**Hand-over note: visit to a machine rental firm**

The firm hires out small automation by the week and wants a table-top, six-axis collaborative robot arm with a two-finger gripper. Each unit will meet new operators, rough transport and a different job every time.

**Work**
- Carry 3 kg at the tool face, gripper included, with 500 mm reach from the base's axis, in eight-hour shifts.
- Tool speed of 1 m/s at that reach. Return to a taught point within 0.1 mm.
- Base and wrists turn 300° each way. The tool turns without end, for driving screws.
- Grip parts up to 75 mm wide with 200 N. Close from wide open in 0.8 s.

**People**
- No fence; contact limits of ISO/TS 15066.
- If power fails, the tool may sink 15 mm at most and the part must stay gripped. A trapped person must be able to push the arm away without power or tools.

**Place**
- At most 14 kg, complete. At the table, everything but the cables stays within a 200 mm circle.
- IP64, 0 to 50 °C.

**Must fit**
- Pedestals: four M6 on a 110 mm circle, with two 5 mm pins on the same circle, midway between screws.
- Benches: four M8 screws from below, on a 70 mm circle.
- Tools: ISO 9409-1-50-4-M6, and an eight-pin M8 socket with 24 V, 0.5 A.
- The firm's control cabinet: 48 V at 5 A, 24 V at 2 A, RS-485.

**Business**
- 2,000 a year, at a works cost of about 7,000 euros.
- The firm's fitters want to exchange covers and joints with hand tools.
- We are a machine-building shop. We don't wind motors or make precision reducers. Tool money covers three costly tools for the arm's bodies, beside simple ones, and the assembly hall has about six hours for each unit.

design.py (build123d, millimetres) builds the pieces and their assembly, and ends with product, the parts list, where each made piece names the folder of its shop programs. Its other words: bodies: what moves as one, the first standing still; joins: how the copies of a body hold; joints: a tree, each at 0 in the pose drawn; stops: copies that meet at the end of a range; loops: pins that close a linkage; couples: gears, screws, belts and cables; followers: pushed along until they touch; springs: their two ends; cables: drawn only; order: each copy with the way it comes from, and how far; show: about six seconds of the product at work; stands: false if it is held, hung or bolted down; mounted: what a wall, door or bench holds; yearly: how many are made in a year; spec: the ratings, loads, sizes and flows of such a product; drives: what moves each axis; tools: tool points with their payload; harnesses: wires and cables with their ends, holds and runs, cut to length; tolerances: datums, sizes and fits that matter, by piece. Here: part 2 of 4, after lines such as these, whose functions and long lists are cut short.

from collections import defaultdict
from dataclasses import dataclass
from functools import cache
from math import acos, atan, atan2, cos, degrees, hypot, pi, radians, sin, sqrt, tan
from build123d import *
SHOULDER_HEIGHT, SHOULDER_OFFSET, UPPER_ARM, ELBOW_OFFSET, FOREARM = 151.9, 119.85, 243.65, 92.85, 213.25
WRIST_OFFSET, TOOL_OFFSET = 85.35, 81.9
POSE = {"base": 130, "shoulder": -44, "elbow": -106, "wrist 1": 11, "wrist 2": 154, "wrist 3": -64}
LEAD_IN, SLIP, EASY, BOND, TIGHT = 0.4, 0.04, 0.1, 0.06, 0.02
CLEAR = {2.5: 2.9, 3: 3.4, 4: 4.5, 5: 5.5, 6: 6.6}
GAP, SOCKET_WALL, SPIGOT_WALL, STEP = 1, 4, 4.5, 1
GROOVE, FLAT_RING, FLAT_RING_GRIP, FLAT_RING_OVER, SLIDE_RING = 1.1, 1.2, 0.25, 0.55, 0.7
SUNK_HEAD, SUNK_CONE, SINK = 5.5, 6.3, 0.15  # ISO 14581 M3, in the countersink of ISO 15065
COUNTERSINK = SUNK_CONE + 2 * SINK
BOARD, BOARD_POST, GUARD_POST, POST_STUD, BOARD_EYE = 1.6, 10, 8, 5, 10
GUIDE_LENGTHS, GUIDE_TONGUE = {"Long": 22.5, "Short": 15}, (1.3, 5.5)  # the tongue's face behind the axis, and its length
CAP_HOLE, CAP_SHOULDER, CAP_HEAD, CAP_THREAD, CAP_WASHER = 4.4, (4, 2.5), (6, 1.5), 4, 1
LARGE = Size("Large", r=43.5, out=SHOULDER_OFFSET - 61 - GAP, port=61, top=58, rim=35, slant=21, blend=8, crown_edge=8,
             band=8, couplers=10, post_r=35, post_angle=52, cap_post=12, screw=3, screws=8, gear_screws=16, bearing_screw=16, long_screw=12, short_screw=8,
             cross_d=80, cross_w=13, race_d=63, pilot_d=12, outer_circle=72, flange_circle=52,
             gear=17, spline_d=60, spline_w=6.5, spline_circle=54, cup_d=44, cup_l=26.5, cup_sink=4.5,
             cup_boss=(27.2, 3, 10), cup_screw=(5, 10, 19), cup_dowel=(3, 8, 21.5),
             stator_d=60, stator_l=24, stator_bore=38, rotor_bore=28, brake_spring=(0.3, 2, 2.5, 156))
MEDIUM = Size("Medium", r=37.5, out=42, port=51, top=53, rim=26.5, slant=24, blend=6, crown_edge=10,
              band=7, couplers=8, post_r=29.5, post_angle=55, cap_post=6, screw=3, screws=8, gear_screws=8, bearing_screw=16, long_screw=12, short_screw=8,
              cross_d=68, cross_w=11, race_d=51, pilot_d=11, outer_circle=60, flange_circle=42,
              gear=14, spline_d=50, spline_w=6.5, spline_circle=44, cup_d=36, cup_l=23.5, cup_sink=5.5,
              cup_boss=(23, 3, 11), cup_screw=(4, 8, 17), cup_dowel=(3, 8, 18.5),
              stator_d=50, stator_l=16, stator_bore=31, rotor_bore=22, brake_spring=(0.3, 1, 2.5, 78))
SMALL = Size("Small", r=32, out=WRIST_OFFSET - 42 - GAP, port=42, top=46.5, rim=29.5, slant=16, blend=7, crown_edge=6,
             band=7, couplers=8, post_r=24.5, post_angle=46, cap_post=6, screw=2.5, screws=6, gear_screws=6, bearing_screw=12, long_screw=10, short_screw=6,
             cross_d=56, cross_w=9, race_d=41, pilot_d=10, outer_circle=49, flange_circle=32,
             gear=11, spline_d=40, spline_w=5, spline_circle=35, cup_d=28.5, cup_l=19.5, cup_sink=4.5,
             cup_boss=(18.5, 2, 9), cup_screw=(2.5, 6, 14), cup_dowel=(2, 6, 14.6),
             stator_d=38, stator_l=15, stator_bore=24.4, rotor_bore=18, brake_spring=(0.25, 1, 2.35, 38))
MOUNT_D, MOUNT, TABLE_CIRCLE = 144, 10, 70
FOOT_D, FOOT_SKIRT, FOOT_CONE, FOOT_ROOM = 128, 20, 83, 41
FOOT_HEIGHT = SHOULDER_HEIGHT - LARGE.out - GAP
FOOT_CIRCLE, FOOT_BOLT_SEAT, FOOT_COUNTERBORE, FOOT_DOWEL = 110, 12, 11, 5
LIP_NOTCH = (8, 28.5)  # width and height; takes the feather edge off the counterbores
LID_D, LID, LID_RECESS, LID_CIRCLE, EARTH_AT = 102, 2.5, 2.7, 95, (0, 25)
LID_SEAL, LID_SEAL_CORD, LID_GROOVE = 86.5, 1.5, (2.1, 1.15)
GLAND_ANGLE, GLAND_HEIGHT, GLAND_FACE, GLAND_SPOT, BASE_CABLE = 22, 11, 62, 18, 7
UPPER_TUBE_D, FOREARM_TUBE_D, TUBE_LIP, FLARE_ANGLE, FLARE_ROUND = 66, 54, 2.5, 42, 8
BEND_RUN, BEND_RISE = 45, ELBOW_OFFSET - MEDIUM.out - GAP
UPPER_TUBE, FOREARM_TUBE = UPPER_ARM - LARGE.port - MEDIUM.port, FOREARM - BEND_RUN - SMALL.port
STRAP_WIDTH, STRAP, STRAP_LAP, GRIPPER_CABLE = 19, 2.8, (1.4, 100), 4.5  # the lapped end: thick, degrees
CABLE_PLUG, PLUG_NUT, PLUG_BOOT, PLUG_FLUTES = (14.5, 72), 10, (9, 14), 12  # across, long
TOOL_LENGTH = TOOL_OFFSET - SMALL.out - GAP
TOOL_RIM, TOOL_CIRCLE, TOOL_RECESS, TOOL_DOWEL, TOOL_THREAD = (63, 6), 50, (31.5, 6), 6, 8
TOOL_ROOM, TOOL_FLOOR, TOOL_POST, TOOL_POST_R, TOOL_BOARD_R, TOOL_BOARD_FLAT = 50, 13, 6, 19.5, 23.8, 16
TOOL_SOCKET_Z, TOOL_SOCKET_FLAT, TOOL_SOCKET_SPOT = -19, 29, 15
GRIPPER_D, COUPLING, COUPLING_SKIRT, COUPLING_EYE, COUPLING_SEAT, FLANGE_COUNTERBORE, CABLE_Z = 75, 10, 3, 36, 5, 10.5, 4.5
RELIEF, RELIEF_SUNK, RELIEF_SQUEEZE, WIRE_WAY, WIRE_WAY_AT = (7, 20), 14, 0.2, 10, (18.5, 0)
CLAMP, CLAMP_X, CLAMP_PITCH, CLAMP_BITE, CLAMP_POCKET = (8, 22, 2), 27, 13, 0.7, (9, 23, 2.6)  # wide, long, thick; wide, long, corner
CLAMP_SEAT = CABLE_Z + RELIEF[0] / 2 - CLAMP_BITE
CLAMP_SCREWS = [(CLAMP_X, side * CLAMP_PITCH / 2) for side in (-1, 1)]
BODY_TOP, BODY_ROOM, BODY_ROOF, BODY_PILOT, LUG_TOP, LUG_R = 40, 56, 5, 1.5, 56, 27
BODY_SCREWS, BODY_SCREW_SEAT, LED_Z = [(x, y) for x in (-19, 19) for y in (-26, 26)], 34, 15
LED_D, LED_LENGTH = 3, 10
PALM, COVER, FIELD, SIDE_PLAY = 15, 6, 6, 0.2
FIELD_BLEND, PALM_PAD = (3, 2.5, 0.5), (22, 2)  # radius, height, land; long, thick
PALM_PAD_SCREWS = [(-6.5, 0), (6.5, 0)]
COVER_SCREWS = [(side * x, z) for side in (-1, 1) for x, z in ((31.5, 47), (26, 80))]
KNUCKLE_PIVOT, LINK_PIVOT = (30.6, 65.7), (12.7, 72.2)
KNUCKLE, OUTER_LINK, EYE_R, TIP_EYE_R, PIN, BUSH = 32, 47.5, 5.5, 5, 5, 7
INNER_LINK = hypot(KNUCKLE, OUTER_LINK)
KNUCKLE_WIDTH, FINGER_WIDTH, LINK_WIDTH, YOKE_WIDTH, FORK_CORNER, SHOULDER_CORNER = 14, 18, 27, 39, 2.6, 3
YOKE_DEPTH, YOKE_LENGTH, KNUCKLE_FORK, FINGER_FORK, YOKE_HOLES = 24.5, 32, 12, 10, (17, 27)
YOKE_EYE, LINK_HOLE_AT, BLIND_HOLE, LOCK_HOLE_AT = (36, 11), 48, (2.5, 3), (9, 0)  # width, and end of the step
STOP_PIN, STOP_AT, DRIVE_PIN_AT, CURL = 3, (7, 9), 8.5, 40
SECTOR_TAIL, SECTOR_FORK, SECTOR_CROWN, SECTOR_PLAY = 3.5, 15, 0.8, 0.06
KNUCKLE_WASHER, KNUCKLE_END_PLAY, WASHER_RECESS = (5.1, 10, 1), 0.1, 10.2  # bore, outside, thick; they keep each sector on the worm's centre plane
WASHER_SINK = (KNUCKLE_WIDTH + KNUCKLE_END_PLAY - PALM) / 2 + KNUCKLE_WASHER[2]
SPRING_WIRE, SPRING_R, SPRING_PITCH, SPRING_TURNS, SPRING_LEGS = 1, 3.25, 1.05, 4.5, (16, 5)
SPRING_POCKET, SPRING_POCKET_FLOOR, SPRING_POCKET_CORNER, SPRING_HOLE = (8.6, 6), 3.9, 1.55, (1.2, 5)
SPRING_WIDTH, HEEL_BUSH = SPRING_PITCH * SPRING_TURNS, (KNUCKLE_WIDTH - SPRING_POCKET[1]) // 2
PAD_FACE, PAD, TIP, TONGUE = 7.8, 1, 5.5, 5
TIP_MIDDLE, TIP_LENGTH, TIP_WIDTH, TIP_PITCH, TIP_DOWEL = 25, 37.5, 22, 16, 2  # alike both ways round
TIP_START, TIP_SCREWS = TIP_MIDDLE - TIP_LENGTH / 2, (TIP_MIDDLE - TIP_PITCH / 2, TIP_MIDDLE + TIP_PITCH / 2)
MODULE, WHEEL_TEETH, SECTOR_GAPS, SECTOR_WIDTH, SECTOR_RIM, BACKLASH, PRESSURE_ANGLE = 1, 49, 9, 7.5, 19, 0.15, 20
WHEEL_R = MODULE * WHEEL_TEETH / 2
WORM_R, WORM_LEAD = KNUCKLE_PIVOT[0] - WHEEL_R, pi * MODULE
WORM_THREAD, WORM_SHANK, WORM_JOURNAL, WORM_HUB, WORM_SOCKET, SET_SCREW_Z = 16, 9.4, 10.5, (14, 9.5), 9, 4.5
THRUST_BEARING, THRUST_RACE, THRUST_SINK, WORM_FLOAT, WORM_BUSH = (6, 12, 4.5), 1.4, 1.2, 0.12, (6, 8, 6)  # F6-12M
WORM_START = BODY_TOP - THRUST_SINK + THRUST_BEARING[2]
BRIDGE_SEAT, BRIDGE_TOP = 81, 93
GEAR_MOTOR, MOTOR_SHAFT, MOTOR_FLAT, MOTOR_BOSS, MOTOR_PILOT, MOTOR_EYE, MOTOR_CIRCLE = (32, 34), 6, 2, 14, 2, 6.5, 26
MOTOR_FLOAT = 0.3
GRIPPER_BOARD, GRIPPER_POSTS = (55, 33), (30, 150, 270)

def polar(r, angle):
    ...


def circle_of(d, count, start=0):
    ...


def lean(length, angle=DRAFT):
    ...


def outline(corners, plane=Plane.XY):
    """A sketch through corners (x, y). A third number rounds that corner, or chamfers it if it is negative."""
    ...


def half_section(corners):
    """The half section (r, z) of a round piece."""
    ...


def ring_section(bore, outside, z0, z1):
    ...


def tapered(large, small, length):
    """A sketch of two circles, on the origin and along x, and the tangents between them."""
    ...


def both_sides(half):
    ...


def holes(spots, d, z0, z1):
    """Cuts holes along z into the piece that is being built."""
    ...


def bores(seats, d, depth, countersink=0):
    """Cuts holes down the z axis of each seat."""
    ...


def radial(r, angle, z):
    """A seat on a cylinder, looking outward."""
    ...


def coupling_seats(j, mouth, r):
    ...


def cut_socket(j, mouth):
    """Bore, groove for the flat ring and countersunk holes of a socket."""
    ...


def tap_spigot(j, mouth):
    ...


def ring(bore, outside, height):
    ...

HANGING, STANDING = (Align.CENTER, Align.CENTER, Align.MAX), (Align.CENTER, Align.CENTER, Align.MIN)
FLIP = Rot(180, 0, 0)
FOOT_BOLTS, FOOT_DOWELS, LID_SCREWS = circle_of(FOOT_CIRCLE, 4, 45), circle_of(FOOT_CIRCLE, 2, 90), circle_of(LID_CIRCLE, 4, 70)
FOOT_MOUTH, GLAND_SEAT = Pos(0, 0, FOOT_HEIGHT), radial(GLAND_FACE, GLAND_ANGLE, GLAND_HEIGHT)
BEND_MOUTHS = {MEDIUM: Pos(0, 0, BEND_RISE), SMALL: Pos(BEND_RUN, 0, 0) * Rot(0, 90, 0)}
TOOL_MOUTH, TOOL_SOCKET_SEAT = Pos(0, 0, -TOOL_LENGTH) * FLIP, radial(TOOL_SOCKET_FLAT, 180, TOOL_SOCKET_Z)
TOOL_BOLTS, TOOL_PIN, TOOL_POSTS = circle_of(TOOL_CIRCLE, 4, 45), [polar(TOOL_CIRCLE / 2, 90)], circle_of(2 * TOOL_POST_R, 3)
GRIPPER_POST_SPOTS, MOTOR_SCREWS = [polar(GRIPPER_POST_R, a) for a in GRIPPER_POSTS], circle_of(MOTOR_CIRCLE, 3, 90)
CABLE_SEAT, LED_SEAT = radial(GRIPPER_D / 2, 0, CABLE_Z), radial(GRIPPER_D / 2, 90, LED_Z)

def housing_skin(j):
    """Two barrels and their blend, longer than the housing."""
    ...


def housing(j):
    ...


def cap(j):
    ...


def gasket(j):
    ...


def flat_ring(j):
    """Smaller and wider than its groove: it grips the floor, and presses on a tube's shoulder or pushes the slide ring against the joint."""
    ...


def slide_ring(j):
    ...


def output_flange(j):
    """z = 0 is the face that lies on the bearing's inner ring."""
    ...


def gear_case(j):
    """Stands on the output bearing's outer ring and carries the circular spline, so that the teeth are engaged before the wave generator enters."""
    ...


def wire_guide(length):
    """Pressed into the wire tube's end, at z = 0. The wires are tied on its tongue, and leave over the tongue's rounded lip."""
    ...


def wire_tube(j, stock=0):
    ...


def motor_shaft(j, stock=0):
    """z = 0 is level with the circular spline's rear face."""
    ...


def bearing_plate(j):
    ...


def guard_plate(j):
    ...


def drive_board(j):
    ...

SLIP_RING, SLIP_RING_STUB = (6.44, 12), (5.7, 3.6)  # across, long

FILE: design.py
def make_slip_ring_stub():
    d, length = SLIP_RING_STUB
    with BuildPart() as piece:
        revolve(half_section([(0, -3.9), (1.5, -3.9), (1.5, 0.4), (d / 2, 0.4), (d / 2, length, -0.3), (0, length)]))
    return piece.part


# ---- Plate, foot and links
def make_mounting_plate():
    with BuildPart() as piece:
        revolve(half_section([(0, 0), (MOUNT_D / 2, 0, -0.5), (MOUNT_D / 2, MOUNT, -1), (0, MOUNT)]))
        holes(FOOT_BOLTS, 6, 0, MOUNT)
        holes(FOOT_DOWELS, FOOT_DOWEL - TIGHT, 0, MOUNT)
        holes(circle_of(TABLE_CIRCLE, 4), 8, 0, MOUNT)
    return piece.part


def make_foot():
    r, throat = FOOT_D / 2, LARGE.socket_r - 2 * STEP
    with BuildPart() as piece:
        revolve(half_section([(LID_D / 2 + 0.2, 0), (r, 0, -0.5), (r, FOOT_SKIRT, 50), (LARGE.r, FOOT_CONE, 5), (LARGE.r, FOOT_HEIGHT), (throat, FOOT_HEIGHT),
                              (throat, FOOT_CONE - 3), (FOOT_ROOM, FOOT_CONE - 25), (FOOT_ROOM, LID_RECESS), (LID_D / 2 + 0.2, LID_RECESS)]))
        cut_socket(LARGE, FOOT_MOUTH)
        holes(FOOT_BOLTS, CLEAR[6], 0, FOOT_BOLT_SEAT)
        holes(FOOT_BOLTS, FOOT_COUNTERBORE, FOOT_BOLT_SEAT, FOOT_CONE)
        with BuildSketch(*(Plane(radial(FOOT_CIRCLE / 2, angle, LIP_NOTCH[1] + 10)) for angle in range(45, 360, 90))):
            SlotOverall(20, LIP_NOTCH[0])
        extrude(amount=FOOT_COUNTERBORE, mode=Mode.SUBTRACT)
        holes(FOOT_DOWELS, FOOT_DOWEL + 0.1, 0, 7)
        holes(LID_SCREWS, 3, LID_RECESS, LID_RECESS + 7)
        revolve(ring_section(LID_SEAL - LID_GROOVE[0], LID_SEAL + LID_GROOVE[0], LID_RECESS, LID_RECESS + LID_GROOVE[1]), mode=Mode.SUBTRACT)
        bores([GLAND_SEAT * Pos(0, 0, 5)], GLAND_SPOT, 5)
        bores([GLAND_SEAT], 12, GLAND_FACE - FOOT_ROOM + 1)
    return piece.part


def make_foot_lid():
    with BuildPart() as piece:
        Cylinder(LID_D / 2, LID, align=STANDING)
        bores([Pos(x, y, 0) * FLIP for x, y in LID_SCREWS], CLEAR[3], LID, COUNTERSINK)
        holes([EARTH_AT], 4, 0, LID)
    return piece.part


def make_lid_seal():
    with BuildPart() as piece:
        Torus(LID_SEAL / 2, LID_SEAL_CORD / 2)
    return piece.part


def arm_tube(d, length, first, second):
    """A tube that flares to a spigot at each end; z = 0 is the first shoulder."""

    def end(j, z, way):
        flare = TUBE_LIP + (j.r - d / 2) / tan(radians(FLARE_ANGLE))
        spigot_r = j.socket_r - SLIP / 2
        return [(j.socket_r - SPIGOT_WALL, z - way * j.band, -LEAD_IN), (spigot_r, z - way * j.band, -LEAD_IN), (spigot_r, z + way * 0.1), (j.r, z + way * 0.1, -0.3),
                (j.r, z + way * TUBE_LIP, 1.5), (d / 2, z + way * flare, FLARE_ROUND)]

    throat = [(second.socket_r - SPIGOT_WALL, 14), (first.socket_r - SPIGOT_WALL, 6)] if first is not second else []
    with BuildPart() as piece:
        revolve(half_section(end(first, 0, 1) + end(second, length, -1)[::-1] + throat))
        tap_spigot(first, Location())
        tap_spigot(second, Pos(0, 0, length) * FLIP)
    return piece.part


def make_upper_arm_tube():
    return arm_tube(UPPER_TUBE_D, UPPER_TUBE, LARGE, MEDIUM)


def make_forearm_tube():
    return arm_tube(FOREARM_TUBE_D, FOREARM_TUBE, SMALL, SMALL)


@cache
def bend_body(inset, beyond):
    """The elbow's quarter turn, which narrows from the medium to the small size, with straight ends that run beyond its mouths."""
    rise, run = BEND_RISE - MEDIUM.band, BEND_RUN - SMALL.band
    wide, slim = MEDIUM.r - inset, SMALL.r - inset
    with BuildPart() as body:
        for angle in range(0, 91, 15):
            c, s = polar(1, angle)
            with BuildSketch(Plane((run * (1 - c), 0, rise * (1 - s)), x_dir=(c, 0, s), z_dir=(s, 0, -c))):
                Circle(wide + (slim - wide) * s * s)
        loft()
        top, side = body.faces().filter_by(Axis.Z)[0], body.faces().filter_by(Axis.X)[0]
        extrude(top, MEDIUM.band + beyond, (0, 0, 1))
        extrude(side, SMALL.band + beyond, (1, 0, 0))
    return body.part


BEND_WALL = SOCKET_WALL + STEP


def make_elbow_bend():
    with BuildPart() as piece:
        add(bend_body(0, 1))
        add(bend_body(BEND_WALL, 2), mode=Mode.SUBTRACT)
        for j, mouth in BEND_MOUTHS.items():
            cut_socket(j, mouth)
    return piece.part


def make_tool_flange():
    """z = 0 is the face for the tool."""
    (rim, rim_l), (recess, depth), r = TOOL_RIM, TOOL_RECESS, SMALL.r
    with BuildPart() as piece:
        revolve(half_section([(0, -depth), (recess / 2, -depth), (recess / 2, 0, -LEAD_IN), (rim / 2, 0, -0.5), (rim / 2, -rim_l), (r, -rim_l - 0.5), (r, -TOOL_LENGTH),
                              (TOOL_ROOM / 2, -TOOL_LENGTH), (TOOL_ROOM / 2, -TOOL_FLOOR, 0.8), (0, -TOOL_FLOOR)]))
        cut_socket(SMALL, TOOL_MOUTH)
        holes(TOOL_BOLTS, 6, 0, -TOOL_THREAD - 1)
        holes(TOOL_PIN, TOOL_DOWEL, 0, -6.5)
        holes(TOOL_POSTS, 3, -TOOL_FLOOR, 6 - TOOL_FLOOR)
        with Locations(TOOL_SOCKET_SEAT):
            Box(TOOL_SOCKET_SPOT, 2 * r, 5, align=STANDING, mode=Mode.SUBTRACT)
        bores([TOOL_SOCKET_SEAT], 8, TOOL_SOCKET_FLAT - TOOL_ROOM / 2 + 1)
    return piece.part


def make_tool_board():
    with BuildPart() as piece:
        Cylinder(TOOL_BOARD_R, BOARD, align=STANDING)
        split(bisect_by=Plane.YZ.offset(-TOOL_BOARD_FLAT))
        holes(TOOL_POSTS, 3.2, 0, BOARD)
    return piece.part


def make_tool_socket():
    """M8, eight pins, IEC 61076-2-104."""
    with BuildPart() as piece:
        revolve(half_section([(0, -5), (4, -5), (4, 0), (5.5, 0), (5.5, 1.5, -0.3), (4, 1.5), (4, 8, -0.4), (3, 8), (3, 3), (0, 3)]))
        with Locations([(x, y, 3) for x, y in circle_of(4, 7) + [(0, 0)]]):
            Cylinder(0.3, 4, align=STANDING)
    return piece.part


GLAND_LENGTH = 16


def make_cable_gland():
    with BuildPart() as piece:
        with BuildSketch():
            RegularPolygon(7.5, 6, major_radius=False)
        extrude(amount=3.5)
        revolve(half_section([(0, -8), (6, -8), (6, 4), (7.2, 4), (7.2, GLAND_LENGTH, 3), (0, GLAND_LENGTH)]))
        holes([(0, 0)], BASE_CABLE, -8, GLAND_LENGTH)
    return piece.part


def make_cable_connector():
    """An M12 plug and socket, screwed together, in the gripper's cable; IEC 61076-2-101."""
    r, half = (size / 2 for size in CABLE_PLUG)
    boot_r, shell_end, waist_r = PLUG_BOOT[0] / 2, half - PLUG_BOOT[1], r - 1.5
    side = [(half, 0), (half, boot_r, -1), (shell_end, boot_r), (shell_end, r - 0.5, -1), (PLUG_NUT + 2, r - 0.5, -0.5), (PLUG_NUT + 2, waist_r),
            (PLUG_NUT, waist_r), (PLUG_NUT, r, -0.5), (0.5, r, -0.5), (0.5, waist_r)]
    with BuildPart() as piece:
        revolve(outline(both_sides(side)), Axis.X)
        with BuildSketch(Plane.YZ):  # the nuts' grip
            with PolarLocations(r + 0.3, PLUG_FLUTES, 15):
                Circle(0.9)
        extrude(amount=PLUG_NUT, both=True, mode=Mode.SUBTRACT)
    return piece.part


def strap(r, lap_start):
    """A hook-and-loop band round a limb and, on its +x side, the gripper's cable. Its end laps over it."""
    with BuildPart() as piece:
        revolve(Rot(0, 0, lap_start) * ring_section(2 * r + STRAP, 2 * (r + STRAP + STRAP_LAP[0]), -STRAP_WIDTH / 2, STRAP_WIDTH / 2), revolution_arc=STRAP_LAP[1])
        for more, mode in ((STRAP, Mode.ADD), (0, Mode.SUBTRACT)):
            extrude(tapered(r + more, GRIPPER_CABLE / 2 + more, r + GRIPPER_CABLE / 2), STRAP_WIDTH / 2, both=True, mode=mode)
    return piece.part


WRIST_STRAP = Pos(0, 0, -40.5) * Rot(0, 0, 128)


def make_wrist_strap():
    with BuildPart() as piece:  # the side port pushes its edge back
        add(strap(SMALL.r + 0.15, 140))
        add(WRIST_STRAP.inverse() * housing_skin(SMALL), mode=Mode.SUBTRACT)
    return piece.part


# ---- Gripper. Coupling and body stand on the tool flange; covers and links are drawn flat, with their pins along z
def make_gripper_coupling():
    r, rim_r, pilot_r = GRIPPER_D / 2, (TOOL_RIM[0] + EASY) / 2, (BODY_ROOM - EASY) / 2
    with BuildPart() as piece:
        revolve(half_section([(COUPLING_EYE / 2, 0), (rim_r, 0), (rim_r, -COUPLING_SKIRT, -LEAD_IN), (r, -COUPLING_SKIRT, -0.8), (r, COUPLING, -0.3), (pilot_r, COUPLING),
                              (pilot_r, COUPLING + BODY_PILOT, -LEAD_IN), (COUPLING_EYE / 2, COUPLING + BODY_PILOT, -0.5)]))
        holes(TOOL_BOLTS, CLEAR[6], 0, COUPLING)
        holes(TOOL_BOLTS, FLANGE_COUNTERBORE, COUPLING_SEAT, COUPLING + BODY_PILOT)
        holes(TOOL_PIN, FLANGE_COUNTERBORE, COUPLING, COUPLING + BODY_PILOT)
        holes(TOOL_PIN, TOOL_DOWEL - TIGHT, 0, COUPLING + BODY_PILOT)
        holes(BODY_SCREWS, 4, COUPLING, COUPLING - 7)
        with BuildSketch():  # the wires rise here, past the motor
            SlotCenterPoint((WIRE_WAY_AT[0] / 2, 0), WIRE_WAY_AT, WIRE_WAY)
        extrude(amount=COUPLING + BODY_PILOT, mode=Mode.SUBTRACT)
        bores([CABLE_SEAT], RELIEF[0], r - WIRE_WAY_AT[0])
        with BuildSketch(Plane.XY.offset(CLAMP_SEAT)):  # the clamp's pocket lays the top of the cable's sleeve bare
            with Locations((CLAMP_X, 0)):
                RectangleRounded(*CLAMP_POCKET)
        extrude(amount=COUPLING, mode=Mode.SUBTRACT)
        holes(CLAMP_SCREWS, 3, 0, CLAMP_SEAT)
    return piece.part


def make_cable_clamp():
    """Screwed down on its seat, it sinks into the rubber sleeve and squeezes it onto the cable's jacket: it holds both."""
    wide, long, thick = CLAMP
    with BuildPart() as piece:
        with BuildSketch():
            RectangleRounded(wide, long, 2.5)
        extrude(amount=thick)
        bores([Pos(0, y, thick) for _, y in CLAMP_SCREWS], CLEAR[3], thick, COUNTERSINK)
    return piece.part


def make_cable_grommet():
    """Tight in its hole and on the cable."""
    (d, length), bore_r = RELIEF, (GRIPPER_CABLE - RELIEF_SQUEEZE) / 2
    r = (d + RELIEF_SQUEEZE) / 2
    with BuildPart() as piece:
        revolve(half_section([(bore_r, 0), (r, 0, -0.5), (r, length, 0.8), (bore_r, length)]))
    return piece.part


def make_gripper_body():
    r, room_r, roof = GRIPPER_D / 2, BODY_ROOM / 2, BODY_TOP - BODY_ROOF
    with BuildPart() as piece:
        revolve(half_section([(MOTOR_EYE / 2, roof + MOTOR_PILOT), (MOTOR_BOSS / 2, roof + MOTOR_PILOT), (MOTOR_BOSS / 2, roof),
                              (room_r, roof, 0.8), (room_r, COUPLING, -LEAD_IN), (r, COUPLING, -0.3), (r, BODY_TOP - 3, 3), (r - 1.5, BODY_TOP),
                              (r - 1.5, LUG_TOP, -1), (LUG_R, LUG_TOP), (LUG_R, BODY_TOP), (MOTOR_EYE / 2, BODY_TOP)]))
        with Locations([(0, side * (PALM + r) / 2, BODY_TOP) for side in (-1, 1)]):  # leaves two lugs for the covers
            Box(GRIPPER_D, r, LUG_TOP, align=STANDING, mode=Mode.SUBTRACT)
        holes([(0, 0)], THRUST_BEARING[1] + EASY, BODY_TOP - THRUST_SINK, BODY_TOP)
        holes(BODY_SCREWS, CLEAR[4], COUPLING, BODY_TOP)
        holes(BODY_SCREWS, 7.5, BODY_SCREW_SEAT, BODY_TOP)
        holes(GRIPPER_POST_SPOTS, 3, roof, BODY_TOP)
        bores([Pos(x, y, BODY_TOP) for x, y in MOTOR_SCREWS], CLEAR[3], BODY_ROOF, COUNTERSINK)
        bores(LUG_SEATS, 3, PALM)
        bores([LED_SEAT], LED_D + EASY, r - room_r + 1)
    return piece.part


UPRIGHT = Location(Plane.XZ)
LUG_SEATS = [UPRIGHT * Pos(x, z, PALM / 2) for x, z in COVER_SCREWS if z < LUG_TOP]
BRIDGE_SCREWS = [(x, z) for x, z in COVER_SCREWS if z > LUG_TOP]
KNUCKLE_PIVOTS, LINK_PIVOTS = both_sides([KNUCKLE_PIVOT]), both_sides([LINK_PIVOT])
KNUCKLE_PIN, KNUCKLE_PIN_SEAT, LINK_PIN, YOKE_PIN = 24, 5, 28, 10
RELEASE_PIN, RELEASE_KNOB = LINK_WIDTH + 6, (10, 8)  # length below the knob; the knob's width and height
PALM_PAD_SEATS, PALM_PAD_THREAD = [Pos(x, BRIDGE_TOP, 0) * Rot(-90, 0, 0) for x, _ in PALM_PAD_SCREWS], 7


def make_palm_cover():
    (blend, rise, land), face = FIELD_BLEND, COVER + FIELD
    with BuildPart() as piece:
        extrude(outline(both_sides([(34.5, BODY_TOP), (38.5, 58, 10), (37.5, 70, 8), (28, 85, 4)])), COVER)
        with BuildSketch(Plane.XY.offset(COVER)):  # the raised field, scalloped round the inner links
            add(outline(both_sides([(26, BODY_TOP), (28.5, 58, 6), (24, 69, 1.5)])))
            with Locations(LINK_PIVOTS):
                Circle(EYE_R + 1.5, mode=Mode.SUBTRACT)
        extrude(amount=FIELD + rise)
        extrude(outline([(BODY_TOP + land, face, blend), (BRIDGE_TOP, face), (BRIDGE_TOP, face + 2 * blend), (BODY_TOP + land, face + 2 * blend)], Plane.YZ),
                GRIPPER_D, both=True, mode=Mode.SUBTRACT)  # it blends into the body's shoulder
        holes(LINK_PIVOTS, BUSH, 0, COVER)
        holes(KNUCKLE_PIVOTS, PIN, 0, KNUCKLE_PIN_SEAT)
        holes(KNUCKLE_PIVOTS, WASHER_RECESS, 0, WASHER_SINK)
        bores([Pos(x, z, COVER) for x, z in COVER_SCREWS], CLEAR[3], COVER, COUNTERSINK)
    return piece.part


def make_palm_bridge():
    """An arch over the two sectors, which carries the worm's thrust."""
    with BuildPart() as piece:
        extrude(outline(both_sides([(6, BRIDGE_SEAT, 1), (13.5, 89.2, 2.6), (20.5, 89.2, 2.6), (22.5, 76.5, 2), (29.5, 76.5, 2), (29.5, 84, 3), (21, BRIDGE_TOP, 5)])),
                PALM / 2, both=True)
        holes(BRIDGE_SCREWS, 3, -PALM / 2, PALM / 2)
        bores([Pos(0, BRIDGE_SEAT, 0) * Rot(90, 0, 0)], WORM_BUSH[1], WORM_BUSH[2] + 1)
        bores(PALM_PAD_SEATS, 3, PALM_PAD_THREAD)
    return piece.part


def make_palm_pad():
    length, thick = PALM_PAD
    with BuildPart() as piece:
        with BuildSketch():
            RectangleRounded(length, PALM, 2)
        extrude(amount=thick)
        bores([Pos(x, y, thick) for x, y in PALM_PAD_SCREWS], CLEAR[3], thick, COUNTERSINK)
    return piece.part


def cut_fork(start, end, width):
    """Cuts a slot across a link, from x = start to x = end."""
    with BuildSketch(Plane.XZ) as slot:
        with Locations(((start + end) / 2, 0)):
            RectangleRounded(abs(end - start), width, FORK_CORNER)
    extrude(slot.sketch, 20, both=True, mode=Mode.SUBTRACT)


def make_knuckle():
    with BuildPart() as piece:  # the return spring lies in a pocket of its heel
        extrude(outline([(-EYE_R, -EYE_R, EYE_R - 0.1), (KNUCKLE + EYE_R, -EYE_R, 3), (KNUCKLE + EYE_R, EYE_R, 1), (-EYE_R, EYE_R, EYE_R - 0.1)]),
                KNUCKLE_WIDTH / 2, both=True)
        cut_fork(-10, SECTOR_FORK, SECTOR_WIDTH + SECTOR_PLAY)
        with BuildSketch(Plane.XZ.offset(SPRING_POCKET_FLOOR)):
            with Locations((KNUCKLE, 0)):
                RectangleRounded(*SPRING_POCKET, SPRING_POCKET_CORNER)
        extrude(amount=-2 * EYE_R, mode=Mode.SUBTRACT)
        holes([(0, 0), (KNUCKLE, 0)], BUSH, -KNUCKLE_WIDTH, KNUCKLE_WIDTH)
        holes([(DRIVE_PIN_AT, 0)], STOP_PIN - TIGHT, -KNUCKLE_WIDTH, KNUCKLE_WIDTH)
    return piece.part


SPRING_SEAT = Pos(KNUCKLE_FORK, SPRING_R, -SPRING_WIDTH / 2) * Rot(0, -90, 0)


def make_outer_link():
    (u, v), end, r = STOP_AT, OUTER_LINK + TIP_EYE_R, TIP_EYE_R
    with BuildPart() as piece:
        extrude(outline([(-EYE_R, -EYE_R, r), (end, -r, r - 0.2), (end, r, r - 0.2), (u + 5, EYE_R, 3.2), (u + 2.6, v + 3, 2.6), (u - 2.5, v + 3, 3), (-EYE_R, 2.5, r)]),
                LINK_WIDTH / 2, both=True)
        cut_fork(-10, KNUCKLE_FORK, KNUCKLE_WIDTH + 2 * SIDE_PLAY)
        cut_fork(OUTER_LINK - FINGER_FORK, OUTER_LINK + 10, FINGER_WIDTH + 2 * SIDE_PLAY)
        holes([(0, 0)], PIN - TIGHT, -LINK_WIDTH, LINK_WIDTH)
        holes([(OUTER_LINK, 0)], PIN + SLIP, -LINK_WIDTH, LINK_WIDTH)  # the release pin comes out by hand
        holes([STOP_AT], STOP_PIN - TIGHT, -LINK_WIDTH, LINK_WIDTH)
        holes([LOCK_HOLE_AT], CLEAR[3], -LINK_WIDTH, LINK_WIDTH)
        bores([SPRING_SEAT], *SPRING_HOLE)
    return piece.part


def make_inner_link():
    """Each side has a raised pad between the two eyes."""
    (eye_width, eye_end), (hole, depth) = YOKE_EYE, BLIND_HOLE
    with BuildPart() as piece:
        extrude(tapered(EYE_R, TIP_EYE_R, INNER_LINK), YOKE_WIDTH / 2, both=True)
        for side in (-1, 1):
            for step, end, width in ((YOKE_LENGTH, 70, LINK_WIDTH), (eye_end, -10, eye_width)):
                extrude(outline([(step, side * width / 2, SHOULDER_CORNER), (end, side * width / 2), (end, side * 25), (step, side * 25)], Plane.XZ),
                        10, both=True, mode=Mode.SUBTRACT)
            for along, width in ((YOKE_HOLES, YOKE_WIDTH), ([LINK_HOLE_AT], LINK_WIDTH)):
                holes([(u, 0) for u in along], hole, side * width / 2, side * (width / 2 - depth))
        cut_fork(-10, YOKE_DEPTH, PALM + 2 * COVER + 2 * SIDE_PLAY)
        cut_fork(INNER_LINK - FINGER_FORK, INNER_LINK + 10, FINGER_WIDTH + 2 * SIDE_PLAY)
        holes([(0, 0), (INNER_LINK, 0)], PIN - TIGHT, -YOKE_WIDTH, YOKE_WIDTH)
    return piece.part


HEEL = (KNUCKLE_PIVOT[0] - LINK_PIVOT[0], KNUCKLE_PIVOT[1] - LINK_PIVOT[1])
TIP_BACK = PAD + TIP - PAD_FACE


def tip_seats(x, heights):
    return [Pos(x, y, 0) * Rot(0, 90, 0) for y in heights]


def make_finger():
    back, top = TIP_BACK + TONGUE, TIP_START + TIP_LENGTH - 3
    with BuildPart() as piece:
        with BuildSketch() as side:
            SlotCenterPoint((HEEL[0] / 2, HEEL[1] / 2), HEEL, 2 * TIP_EYE_R)
            add(outline([(TIP_BACK, 0), (back, 0), (back, top, 2), (TIP_BACK, top)]))
            fillet(side.vertices().sort_by_distance((back, TIP_EYE_R, 0))[0], 4)
        extrude(amount=FINGER_WIDTH / 2, both=True)
        holes([(0, 0), HEEL], BUSH, -FINGER_WIDTH, FINGER_WIDTH)
        bores(tip_seats(back, TIP_SCREWS), CLEAR[3], TONGUE, COUNTERSINK)
        bores(tip_seats(back, [TIP_MIDDLE]), TIP_DOWEL + 0.1, TONGUE)
    return piece.part


def tip_face(x, inset):
    half, top = TIP_WIDTH / 2 - inset, TIP_START + TIP_LENGTH - inset
    return outline([(TIP_START + inset, -half, 3), (top, -half, 3), (top, half, 3), (TIP_START + inset, half, 3)], Plane.YZ.offset(x))


def make_fingertip():
    with BuildPart() as piece:
        extrude(tip_face(TIP_BACK, 0), TIP, (-1, 0, 0))
        bores(tip_seats(TIP_BACK, TIP_SCREWS), 3, TIP)
        bores(tip_seats(TIP_BACK, [TIP_MIDDLE]), TIP_DOWEL, TIP)
    return piece.part


def make_finger_pad():
    with BuildPart() as piece:
        extrude(tip_face(-PAD_FACE, 0.5), PAD, (1, 0, 0))
    return piece.part


SPRING_ENDS = (SPRING_LEGS[0], SPRING_R, -SPRING_WIDTH / 2), (SPRING_LEGS[1], -SPRING_R, SPRING_WIDTH / 2)


def make_finger_return_spring():
    """A torsion spring round the pin; the long leg stands in the outer link, and the short one bears on the knuckle."""
    wire_r, half = SPRING_WIRE / 2, (SPRING_WIDTH + SPRING_PITCH) / 2
    with BuildPart() as piece:  # its coils are drawn as a ring
        revolve(ring_section(2 * SPRING_R - SPRING_PITCH, 2 * SPRING_R + SPRING_PITCH, -half, half))
        fillet(piece.edges().filter_by(GeomType.CIRCLE), 0.4)
        for x, y, z in SPRING_ENDS:
            with Locations((x / 2, y, z)):
                Cylinder(wire_r, x, rotation=(0, 90, 0))
    return piece.part


def link_angle(opening):
    """Of the inner links, from the gripper's x axis."""
    return degrees(acos((opening / 2 + PAD_FACE - LINK_PIVOT[0]) / INNER_LINK))


CRANK = degrees(atan2(OUTER_LINK, KNUCKLE))  # from a knuckle to its inner link
TOOTH = 360 / WHEEL_TEETH
SECTOR_AIM = {"Right": 164 + TOOTH / 4, "Left": 164 - TOOTH / 4}  # from knuckle to middle gap: half a tooth apart, as the worm's two sides are
HELIX, HOB_R = degrees(atan(MODULE / 2 / WORM_R)), WORM_R + 1.25 * MODULE

def throat(z):
    """How far the teeth rise round the worm, at z from the sector's middle."""
    return HOB_R - sqrt(HOB_R**2 - z**2)


def tooth_gap(plane, rise):
    """The involute gap that lies on the x axis."""
    base, root, tip = WHEEL_R * cos(radians(PRESSURE_ANGLE)), WHEEL_R - 1.25 * MODULE + rise, WHEEL_R + 1.2 * MODULE + rise

    def flank(r):
        involute = [tan(a) - a for a in (acos(base / r), radians(PRESSURE_ANGLE))]
        return polar(r, TOOTH / 4 + degrees((BACKLASH / 2 - lean(rise, PRESSURE_ANGLE)) / WHEEL_R + involute[0] - involute[1]))

    with BuildSketch(plane) as gap:
        with BuildLine():
            upper = ThreePointArc([flank(r) for r in (root, (root + tip) / 2, tip)])
            lower = ThreePointArc([(flank(r)[0], -flank(r)[1]) for r in (root, (root + tip) / 2, tip)])
            Line(upper @ 0, lower @ 0)
            Line(upper @ 1, lower @ 1)
        make_face()
    return gap.sketch


def sector_pin(hand):
    return polar(DRIVE_PIN_AT, -SECTOR_AIM[hand])


def sector_blank(hand, stock=0):
    half = (SECTOR_GAPS / 2 + 0.25) * TOOTH
    with BuildPart() as piece:
        with BuildSketch():
            Circle(WHEEL_R + MODULE + SECTOR_CROWN + stock)
            add(outline([(0, -EYE_R), (SECTOR_RIM - 4, -EYE_R, 3), polar(SECTOR_RIM + 1, -half), polar(40, -half),
                         polar(40, half), polar(SECTOR_RIM + 1, half), (SECTOR_RIM - 4, EYE_R, 3), (0, EYE_R)]), mode=Mode.INTERSECT)
            with Locations(Rot(0, 0, -SECTOR_AIM[hand])):
                add(tapered(EYE_R, SECTOR_TAIL, DRIVE_PIN_AT))
        extrude(amount=SECTOR_WIDTH / 2, both=True)
        holes([(0, 0)], BUSH, -SECTOR_WIDTH, SECTOR_WIDTH)
        holes([sector_pin(hand)], STOP_PIN, -SECTOR_WIDTH, SECTOR_WIDTH)
    return piece.part


def sector(hand):
    """A throated worm wheel: its teeth wrap round the worm and touch it along a line."""
    levels = [k * (SECTOR_WIDTH / 4 + 0.05) for k in range(-2, 3)]
    with BuildPart() as piece:
        add(sector_blank(hand))
        Torus(WHEEL_R + MODULE + HOB_R, HOB_R, rotation=(0, 0, 180), mode=Mode.SUBTRACT)
        gap = loft([tooth_gap(Plane(Pos(0, 0, z) * Rot(0, 0, degrees(lean(z, HELIX) / WHEEL_R))), throat(z)) for z in levels], mode=Mode.PRIVATE)
        with Locations([Rot(0, 0, (k - SECTOR_GAPS // 2) * TOOTH) for k in range(-1, SECTOR_GAPS + 1)]):
            add(gap, mode=Mode.SUBTRACT)
    return piece.part


WORM_MIDDLE, WORM_SHOULDER = KNUCKLE_PIVOT[1] - WORM_START, BRIDGE_SEAT - THRUST_BEARING[2] - WORM_START - WORM_FLOAT
WORM_ROOT_GAP = WORM_LEAD / 2 - 2 * lean(1.2 * MODULE, PRESSURE_ANGLE)
SET_SCREW_SEAT = radial(WORM_HUB[0] / 2, 0, SET_SCREW_Z)


def worm_blank(stock=0):
    r, tip, start, end = WORM_SHANK / 2, WORM_R + MODULE, WORM_MIDDLE - WORM_THREAD / 2, WORM_MIDDLE + WORM_THREAD / 2
    journal_r, top, (hub, hub_length) = (THRUST_BEARING[0] - TIGHT) / 2 + stock, WORM_SHOULDER + WORM_JOURNAL, WORM_HUB
    with BuildPart() as piece:
        revolve(half_section([(0, WORM_SOCKET), (MOTOR_SHAFT / 2, WORM_SOCKET), (MOTOR_SHAFT / 2, 0, -0.3), (hub / 2, 0, -0.3), (hub / 2, hub_length, -0.3), (r, hub_length, 0.5),
                              (r, start + 1 - tip + r), (tip, start + 1), (tip, end, -1), (r, end),
                              (r, WORM_SHOULDER), (journal_r, WORM_SHOULDER), (journal_r, top, -LEAD_IN), (0, top)]))
    return piece.part


def make_worm():
    """One right-hand start; a groove crosses the +x side at the height of the sectors' pivots."""
    root, tip = WORM_R - 1.2 * MODULE, WORM_R + MODULE + 0.2
    narrow, wide = WORM_ROOT_GAP / 2, WORM_ROOT_GAP / 2 + lean(tip - root, PRESSURE_ANGLE)
    with BuildPart() as piece:
        add(worm_blank())
        turn = sweep(half_section([(root, -narrow), (tip, -wide), (tip, wide), (root, narrow)]), Edge.make_helix(WORM_LEAD, WORM_LEAD, WORM_R),
                     is_frenet=True, mode=Mode.PRIVATE)
        for k in range(-4, 3):
            add(Pos(0, 0, WORM_MIDDLE + k * WORM_LEAD) * turn, mode=Mode.SUBTRACT)
        bores([SET_SCREW_SEAT], 4, WORM_HUB[0] / 2)
    return piece.part


def make_gripper_gear_motor():
    (d, length), boss_r, boss = GEAR_MOTOR, (MOTOR_BOSS - EASY) / 2, MOTOR_PILOT - 0.3
    with BuildPart() as piece:
        revolve(half_section([(0, -length), (d / 2, -length, -0.5), (d / 2, 0), (boss_r, 0), (boss_r, boss, -0.3), (0, boss)]))
        holes([(0, 0)], MOTOR_SHAFT + 0.05, boss, -MOTOR_SHAFT - MOTOR_FLOAT)
        holes(MOTOR_SCREWS, 3, 0, -5)
    return piece.part


def make_gripper_gear_motor_shaft():
    length = BODY_ROOF + WORM_START - BODY_TOP + WORM_SOCKET - 1
    with BuildPart() as piece:
        revolve(half_section([(0, -MOTOR_SHAFT), (MOTOR_SHAFT / 2 - 0.01, -MOTOR_SHAFT), (MOTOR_SHAFT / 2 - 0.01, length, -0.3), (0, length)]))
        with Locations((MOTOR_SHAFT / 2, 0, length)):
            Box(MOTOR_SHAFT - 2 * MOTOR_FLAT, MOTOR_SHAFT, 7, align=HANGING, mode=Mode.SUBTRACT)
    return piece.part


def make_gripper_board():
    with BuildPart() as piece:
        revolve(ring_section(GRIPPER_BOARD[1], GRIPPER_BOARD[0], 0, BOARD))
        holes([(x, -y) for x, y in GRIPPER_POST_SPOTS], 3.2, 0, BOARD)
    return piece.part


def make_thrust_housing_washer():
    bore, outside, _ = THRUST_BEARING
    return ring(bore + 0.2, outside, THRUST_RACE)


def make_thrust_shaft_washer():
    """With the balls and their cage, which are drawn as a ring"""
    bore, outside, height = THRUST_BEARING
    with BuildPart() as piece:
        revolve(ring_section(bore, outside - 0.2, height - THRUST_RACE, height))
        revolve(ring_section(bore + 1, outside - 1, THRUST_RACE, height - THRUST_RACE))
    return piece.part


def make_status_led():
    with BuildPart() as piece:
        revolve(half_section([(0, -LED_LENGTH), (LED_D / 2, -LED_LENGTH), (LED_D / 2, 0.4, 0.8), (0, 0.4)]))
    return piece.part


# ---- Standard parts; hexalobular sockets are drawn as hexagons
def screw(d, length, head, height, key, crown):
    """A screw with a cylindrical head and a socket; z = 0 is the face that bears."""
    with BuildPart() as piece:
        revolve(half_section([(0, -length), (d / 2, -length, -0.12 * d), (d / 2, 0), (head / 2, 0), (head / 2, height, crown), (0, height)]))
        with BuildSketch(Plane.XY.offset(height)):
            RegularPolygon(key / 2, 6, major_radius=False)
        extrude(amount=-0.55 * height, mode=Mode.SUBTRACT)
    return piece.part


def cap_screw(d, length):
    """ISO 4762."""
    head, key = {2.5: (4.5, 2), 3: (5.5, 2.5), 4: (7, 3), 5: (8.5, 4), 6: (10, 5)}[d]
    return screw(d, length, head, d, key, -0.1 * d)


def countersunk_screw(length):
    """ISO 14581, M3; z = 0 is the top of its head."""
    with BuildPart() as piece:
        revolve(half_section([(0, -length), (1.5, -length, -0.3), (1.5, 1.5 - SUNK_CONE / 2), (SUNK_HEAD / 2, (SUNK_HEAD - SUNK_CONE) / 2), (SUNK_HEAD / 2, 0), (0, 0)]))
        with BuildSketch():
            RegularPolygon(1, 6, major_radius=False)
        extrude(amount=-1, mode=Mode.SUBTRACT)
    return piece.part


def make_shoulder_screw():
    """z = 0 is its shoulder, which bears on the post, so that the cap carries only the sealing washer's squeeze."""
    (shoulder, length), (head, height) = CAP_SHOULDER, CAP_HEAD
    with BuildPart() as piece:
        revolve(half_section([(0, -CAP_THREAD), (1.5, -CAP_THREAD, -0.3), (1.5, 0), (shoulder / 2, 0), (shoulder / 2, length), (head / 2, length),
                              (head / 2, length + height, 0.8), (0, length + height)]))
        with BuildSketch(Plane.XY.offset(length + height)):
            RegularPolygon(1, 6, major_radius=False)
        extrude(amount=-1.3, mode=Mode.SUBTRACT)
    return piece.part


def set_screw(d, length):
    """ISO 4026."""
    key, socket = {2: (0.9, 0.8), 4: (2, 2.5)}[d]
    with BuildPart() as piece:
        revolve(half_section([(0, -length), (d / 2, -length, -0.2 * d), (d / 2, 0), (0, 0)]))
        with BuildSketch():
            RegularPolygon(key / 2, 6, major_radius=False)
        extrude(amount=-socket, mode=Mode.SUBTRACT)
    return piece.part


def post(length, stud, flats):
    """A hexagonal M3 spacer, tapped above, with a stud below z = 0."""
    with BuildPart() as piece:
        with BuildSketch():
            RegularPolygon(flats / 2, 6, major_radius=False)
        extrude(amount=length)
        Cylinder(1.5, stud, align=HANGING)
        holes([(0, 0)], 3, length, length - POST_STUD)
    return piece.part


def dowel(d, length):
    with BuildPart() as piece:
        revolve(half_section([(0, 0), (d / 2, 0, -0.1 * d), (d / 2, length, -0.1 * d), (0, length)]))
    return piece.part


def make_pull_dowel():
    """DIN 7979, tapped M3 for a puller."""
    with BuildPart() as piece:
        add(dowel(PIN, YOKE_PIN))
        holes([(0, 0)], 2.5, YOKE_PIN, YOKE_PIN - 4)
    return piece.part


def make_release_pin():
    """A ball lock pin, drawn with its balls in; z = 0 is the face of its knob that lies on the outer link."""
    r, (knob, height) = PIN / 2, RELEASE_KNOB
    with BuildPart() as piece:
        revolve(half_section([(0, -RELEASE_PIN), (r, -RELEASE_PIN, -0.5), (r, 0), (knob / 2, 0), (knob / 2, 2), (knob / 2 - 1.5, 2),
                              (knob / 2 - 1.5, height - 2), (knob / 2, height - 2), (knob / 2, height, -0.5), (0, height)]))
    return piece.part


def bush(bore, outside, length):
    return ring(bore + SLIP, outside + TIGHT, length)


def make_earth_stud():
    with BuildPart() as piece:
        Cylinder(2, 10, align=STANDING)
    return piece.part


def make_earth_nut():
    with BuildPart() as piece:
        with BuildSketch():
            RegularPolygon(3.5, 6, major_radius=False)
            Circle(2, mode=Mode.SUBTRACT)
        extrude(amount=3.2)
    return piece.part


# ---- The pieces that come in three sizes, or two hands
def make_large_housing():
    return housing(LARGE)


def make_medium_housing():
    return housing(MEDIUM)


def make_small_housing():
    return housing(SMALL)


def make_large_cap():
    return cap(LARGE)


def make_medium_cap():
    return cap(MEDIUM)


def make_small_cap():
    return cap(SMALL)


def make_large_cap_gasket():
    return gasket(LARGE)


def make_medium_cap_gasket():
    return gasket(MEDIUM)


def make_small_cap_gasket():
    return gasket(SMALL)


def make_large_flat_ring():
    return flat_ring(LARGE)


def make_medium_flat_ring():
    return flat_ring(MEDIUM)


def make_small_flat_ring():
    return flat_ring(SMALL)


def make_large_slide_ring():
    return slide_ring(LARGE)


def make_medium_slide_ring():
    return slide_ring(MEDIUM)


def make_small_slide_ring():
    return slide_ring(SMALL)


def make_large_output_flange():
    return output_flange(LARGE)


def make_medium_output_flange():
    return output_flange(MEDIUM)


def make_small_output_flange():
    return output_flange(SMALL)


def make_large_gear_case():
    return gear_case(LARGE)


def make_medium_gear_case():
    return gear_case(MEDIUM)


def make_small_gear_case():
    return gear_case(SMALL)


def make_long_wire_guide():
    return wire_guide(GUIDE_LENGTHS["Long"])


def make_short_wire_guide():
    return wire_guide(GUIDE_LENGTHS["Short"])


def make_large_wire_tube():
    return wire_tube(LARGE)


def make_medium_wire_tube():
    return wire_tube(MEDIUM)


def make_small_wire_tube():
    return wire_tube(SMALL)


def make_large_motor_shaft():
    return motor_shaft(LARGE)


def make_medium_motor_shaft():
    return motor_shaft(MEDIUM)


def make_small_motor_shaft():
    return motor_shaft(SMALL)


def make_large_bearing_plate():
    return bearing_plate(LARGE)


def make_medium_bearing_plate():
    return bearing_plate(MEDIUM)


def make_small_bearing_plate():
    return bearing_plate(SMALL)


def make_large_guard_plate():
    return guard_plate(LARGE)


def make_medium_guard_plate():
    return guard_plate(MEDIUM)


def make_small_guard_plate():
    return guard_plate(SMALL)


def make_large_drive_board():
    return drive_board(LARGE)


def make_medium_drive_board():
    return drive_board(MEDIUM)


def make_small_drive_board():
    return drive_board(SMALL)


def make_right_worm_sector():
    return sector("Right")


def make_left_worm_sector():
    return sector("Left")


# ---- Where the links stand
def on_socket(j, mouth):
    """The frame of a joint whose output sits in that socket."""
    return mouth * Pos(0, 0, j.out + GAP)


def next_wrist(frame, angle):
    return frame * Rot(0, 0, angle) * Pos(0, 0, -WRIST_OFFSET) * Rot(0, -90, 0)


FOOT = Pos(0, 0, MOUNT)
BASE = on_socket(LARGE, FOOT * FOOT_MOUTH) * Rot(0, 0, POSE["base"])
SHOULDER = on_socket(LARGE, BASE * LARGE.mouth) * Rot(0, 0, 180 + POSE["shoulder"])
ELBOW = SHOULDER * Pos(UPPER_ARM, 0, 0) * Rot(0, 0, 180)
BEND = ELBOW * Pos(0, 0, -ELBOW_OFFSET) * Rot(0, 0, 180 + POSE["elbow"])
WRIST_1 = BEND * Pos(FOREARM, 0, 0) * Rot(0, 180, 0)
WRIST_2 = next_wrist(WRIST_1, POSE["wrist 1"])
WRIST_3 = next_wrist(WRIST_2, POSE["wrist 2"])
TOOL = WRIST_3 * Rot(0, 0, POSE["wrist 3"]) * Pos(0, 0, -TOOL_OFFSET) * FLIP

# Each axis: its size, its frame, the socket on its output, the body of its housing and the body of its output
AXES = {
    "base": (LARGE, BASE, FOOT * FOOT_MOUTH, "turret", "foot"),
    "shoulder": (LARGE, SHOULDER, BASE * LARGE.mouth, "upper arm", "turret"),
    "elbow": (MEDIUM, ELBOW, BEND * BEND_MOUTHS[MEDIUM], "upper arm", "forearm"),
    "wrist 1": (SMALL, WRIST_1, WRIST_2 * SMALL.mouth, "forearm", "first wrist link"),
    "wrist 2": (SMALL, WRIST_2, WRIST_3 * SMALL.mouth, "first wrist link", "second wrist link"),
    "wrist 3": (SMALL, WRIST_3, TOOL * TOOL_MOUTH, "second wrist link", "tool"),
}
# Each strap: its place, the radius of the limb, its body, and the piece that it is drawn round
STRAPS = {
    "Wrist strap": (WRIST_2 * WRIST_STRAP, SMALL.r + 0.15, "first wrist link", "Small housing-2"),
    "Forearm strap": (BEND * BEND_MOUTHS[SMALL] * Pos(0, 0, 45) * Rot(0, 0, 210), FOREARM_TUBE_D / 2, "forearm", "Forearm tube-1"),
    "Upper arm strap": (SHOULDER * LARGE.mouth * Pos(0, 0, 38) * Rot(0, 0, 20), UPPER_TUBE_D / 2, "upper arm", "Upper arm tube-1"),
    "Foot strap": (FOOT * Pos(0, 0, 92) * Rot(0, 0, 40), LARGE.r + 0.3, "foot", "Foot-1"),
}
CONNECTOR = BASE * Pos(55, -76, 21) * Rot(0, 0, -100) * Rot(0, 20, 0)

# ---- Every copy with its place and body, in the order of assembly
places, bodies, joins = defaultdict(list), defaultdict(list), []
joints, couples, stops, loops, springs, followers, drives = [], [], [], [], [], [], []
UP, DOWN = (0, 0, 1), (0, 0, -1)


def point(frame, x=0.0, y=0.0, z=0.0):
    return [round(v, 4) for v in (frame * Pos(x, y, z)).position]


def way(frame, direction=UP):
    return [round(v, 7) for v in (frame * Pos(*direction)).position - frame.position]


def copy(piece, place, body, *joined):
    """Lists one more copy, and its joins as pairs (other copy, kind)."""
    places[piece].append(place)
    name = f"{piece}-{len(places[piece])}"
    bodies[body].append(name)
    joins.extend([name, other, kind] for other, kind in joined)
    return name


def put(names, frame, direction=UP, travel=120):
    return {"put": [names] if isinstance(names, str) else names, "from": way(frame, direction), "travel": travel}


def group(name, steps, frame, direction=UP, travel=130):
    return [{"group": name, "steps": steps}, put(f"@{name}", frame, direction, travel)]


def screws_at(piece, seats, body, travel=60):
    """One step for screws that stand side by side."""
    return put([copy(piece, seat, body) for seat in seats], seats[0], travel=travel)


def couple_up(j, mouth, body):
    """The radial screws of a socket, and the flat ring that is stretched over them."""
    steps = [screws_at("Coupling screw, thread lock", [seat], body, 10) for seat in coupling_seats(j, mouth, j.r - GROOVE)]
    # "opened": the ring is endless; it waits on the link, and is slid into its groove
    return steps + [{"put": [copy(f"{j.name} flat ring", mouth * Pos(0, 0, -j.band), body)], "in_place": "opened"}]


def hinge(name, on, moves, frame, **more):
    joints.append({"name": name, "type": "hinge", "on": on, "moves": moves, "at": point(frame), "axis": way(frame), **more})


RATINGS = {LARGE: (40, 56, 180), MEDIUM: (14, 28, 180), SMALL: (8, 12, 360)}  # lasting (motor or gear, whichever bears less) and peak torque in N m, degrees a second
# The elbow's 14 is its gear's limit for the mean over a cycle; its motor holds 19 at rest. With the forearm level, 3 kg asks 15 to 18 of it.
ELBOW_FOLD = 162
RANGES = {axis: [-360, 360] for axis in ("base", "shoulder", "wrist 1", "wrist 2")} | {"elbow": [-ELBOW_FOLD - POSE["elbow"], ELBOW_FOLD - POSE["elbow"]]}
COPIES = {}
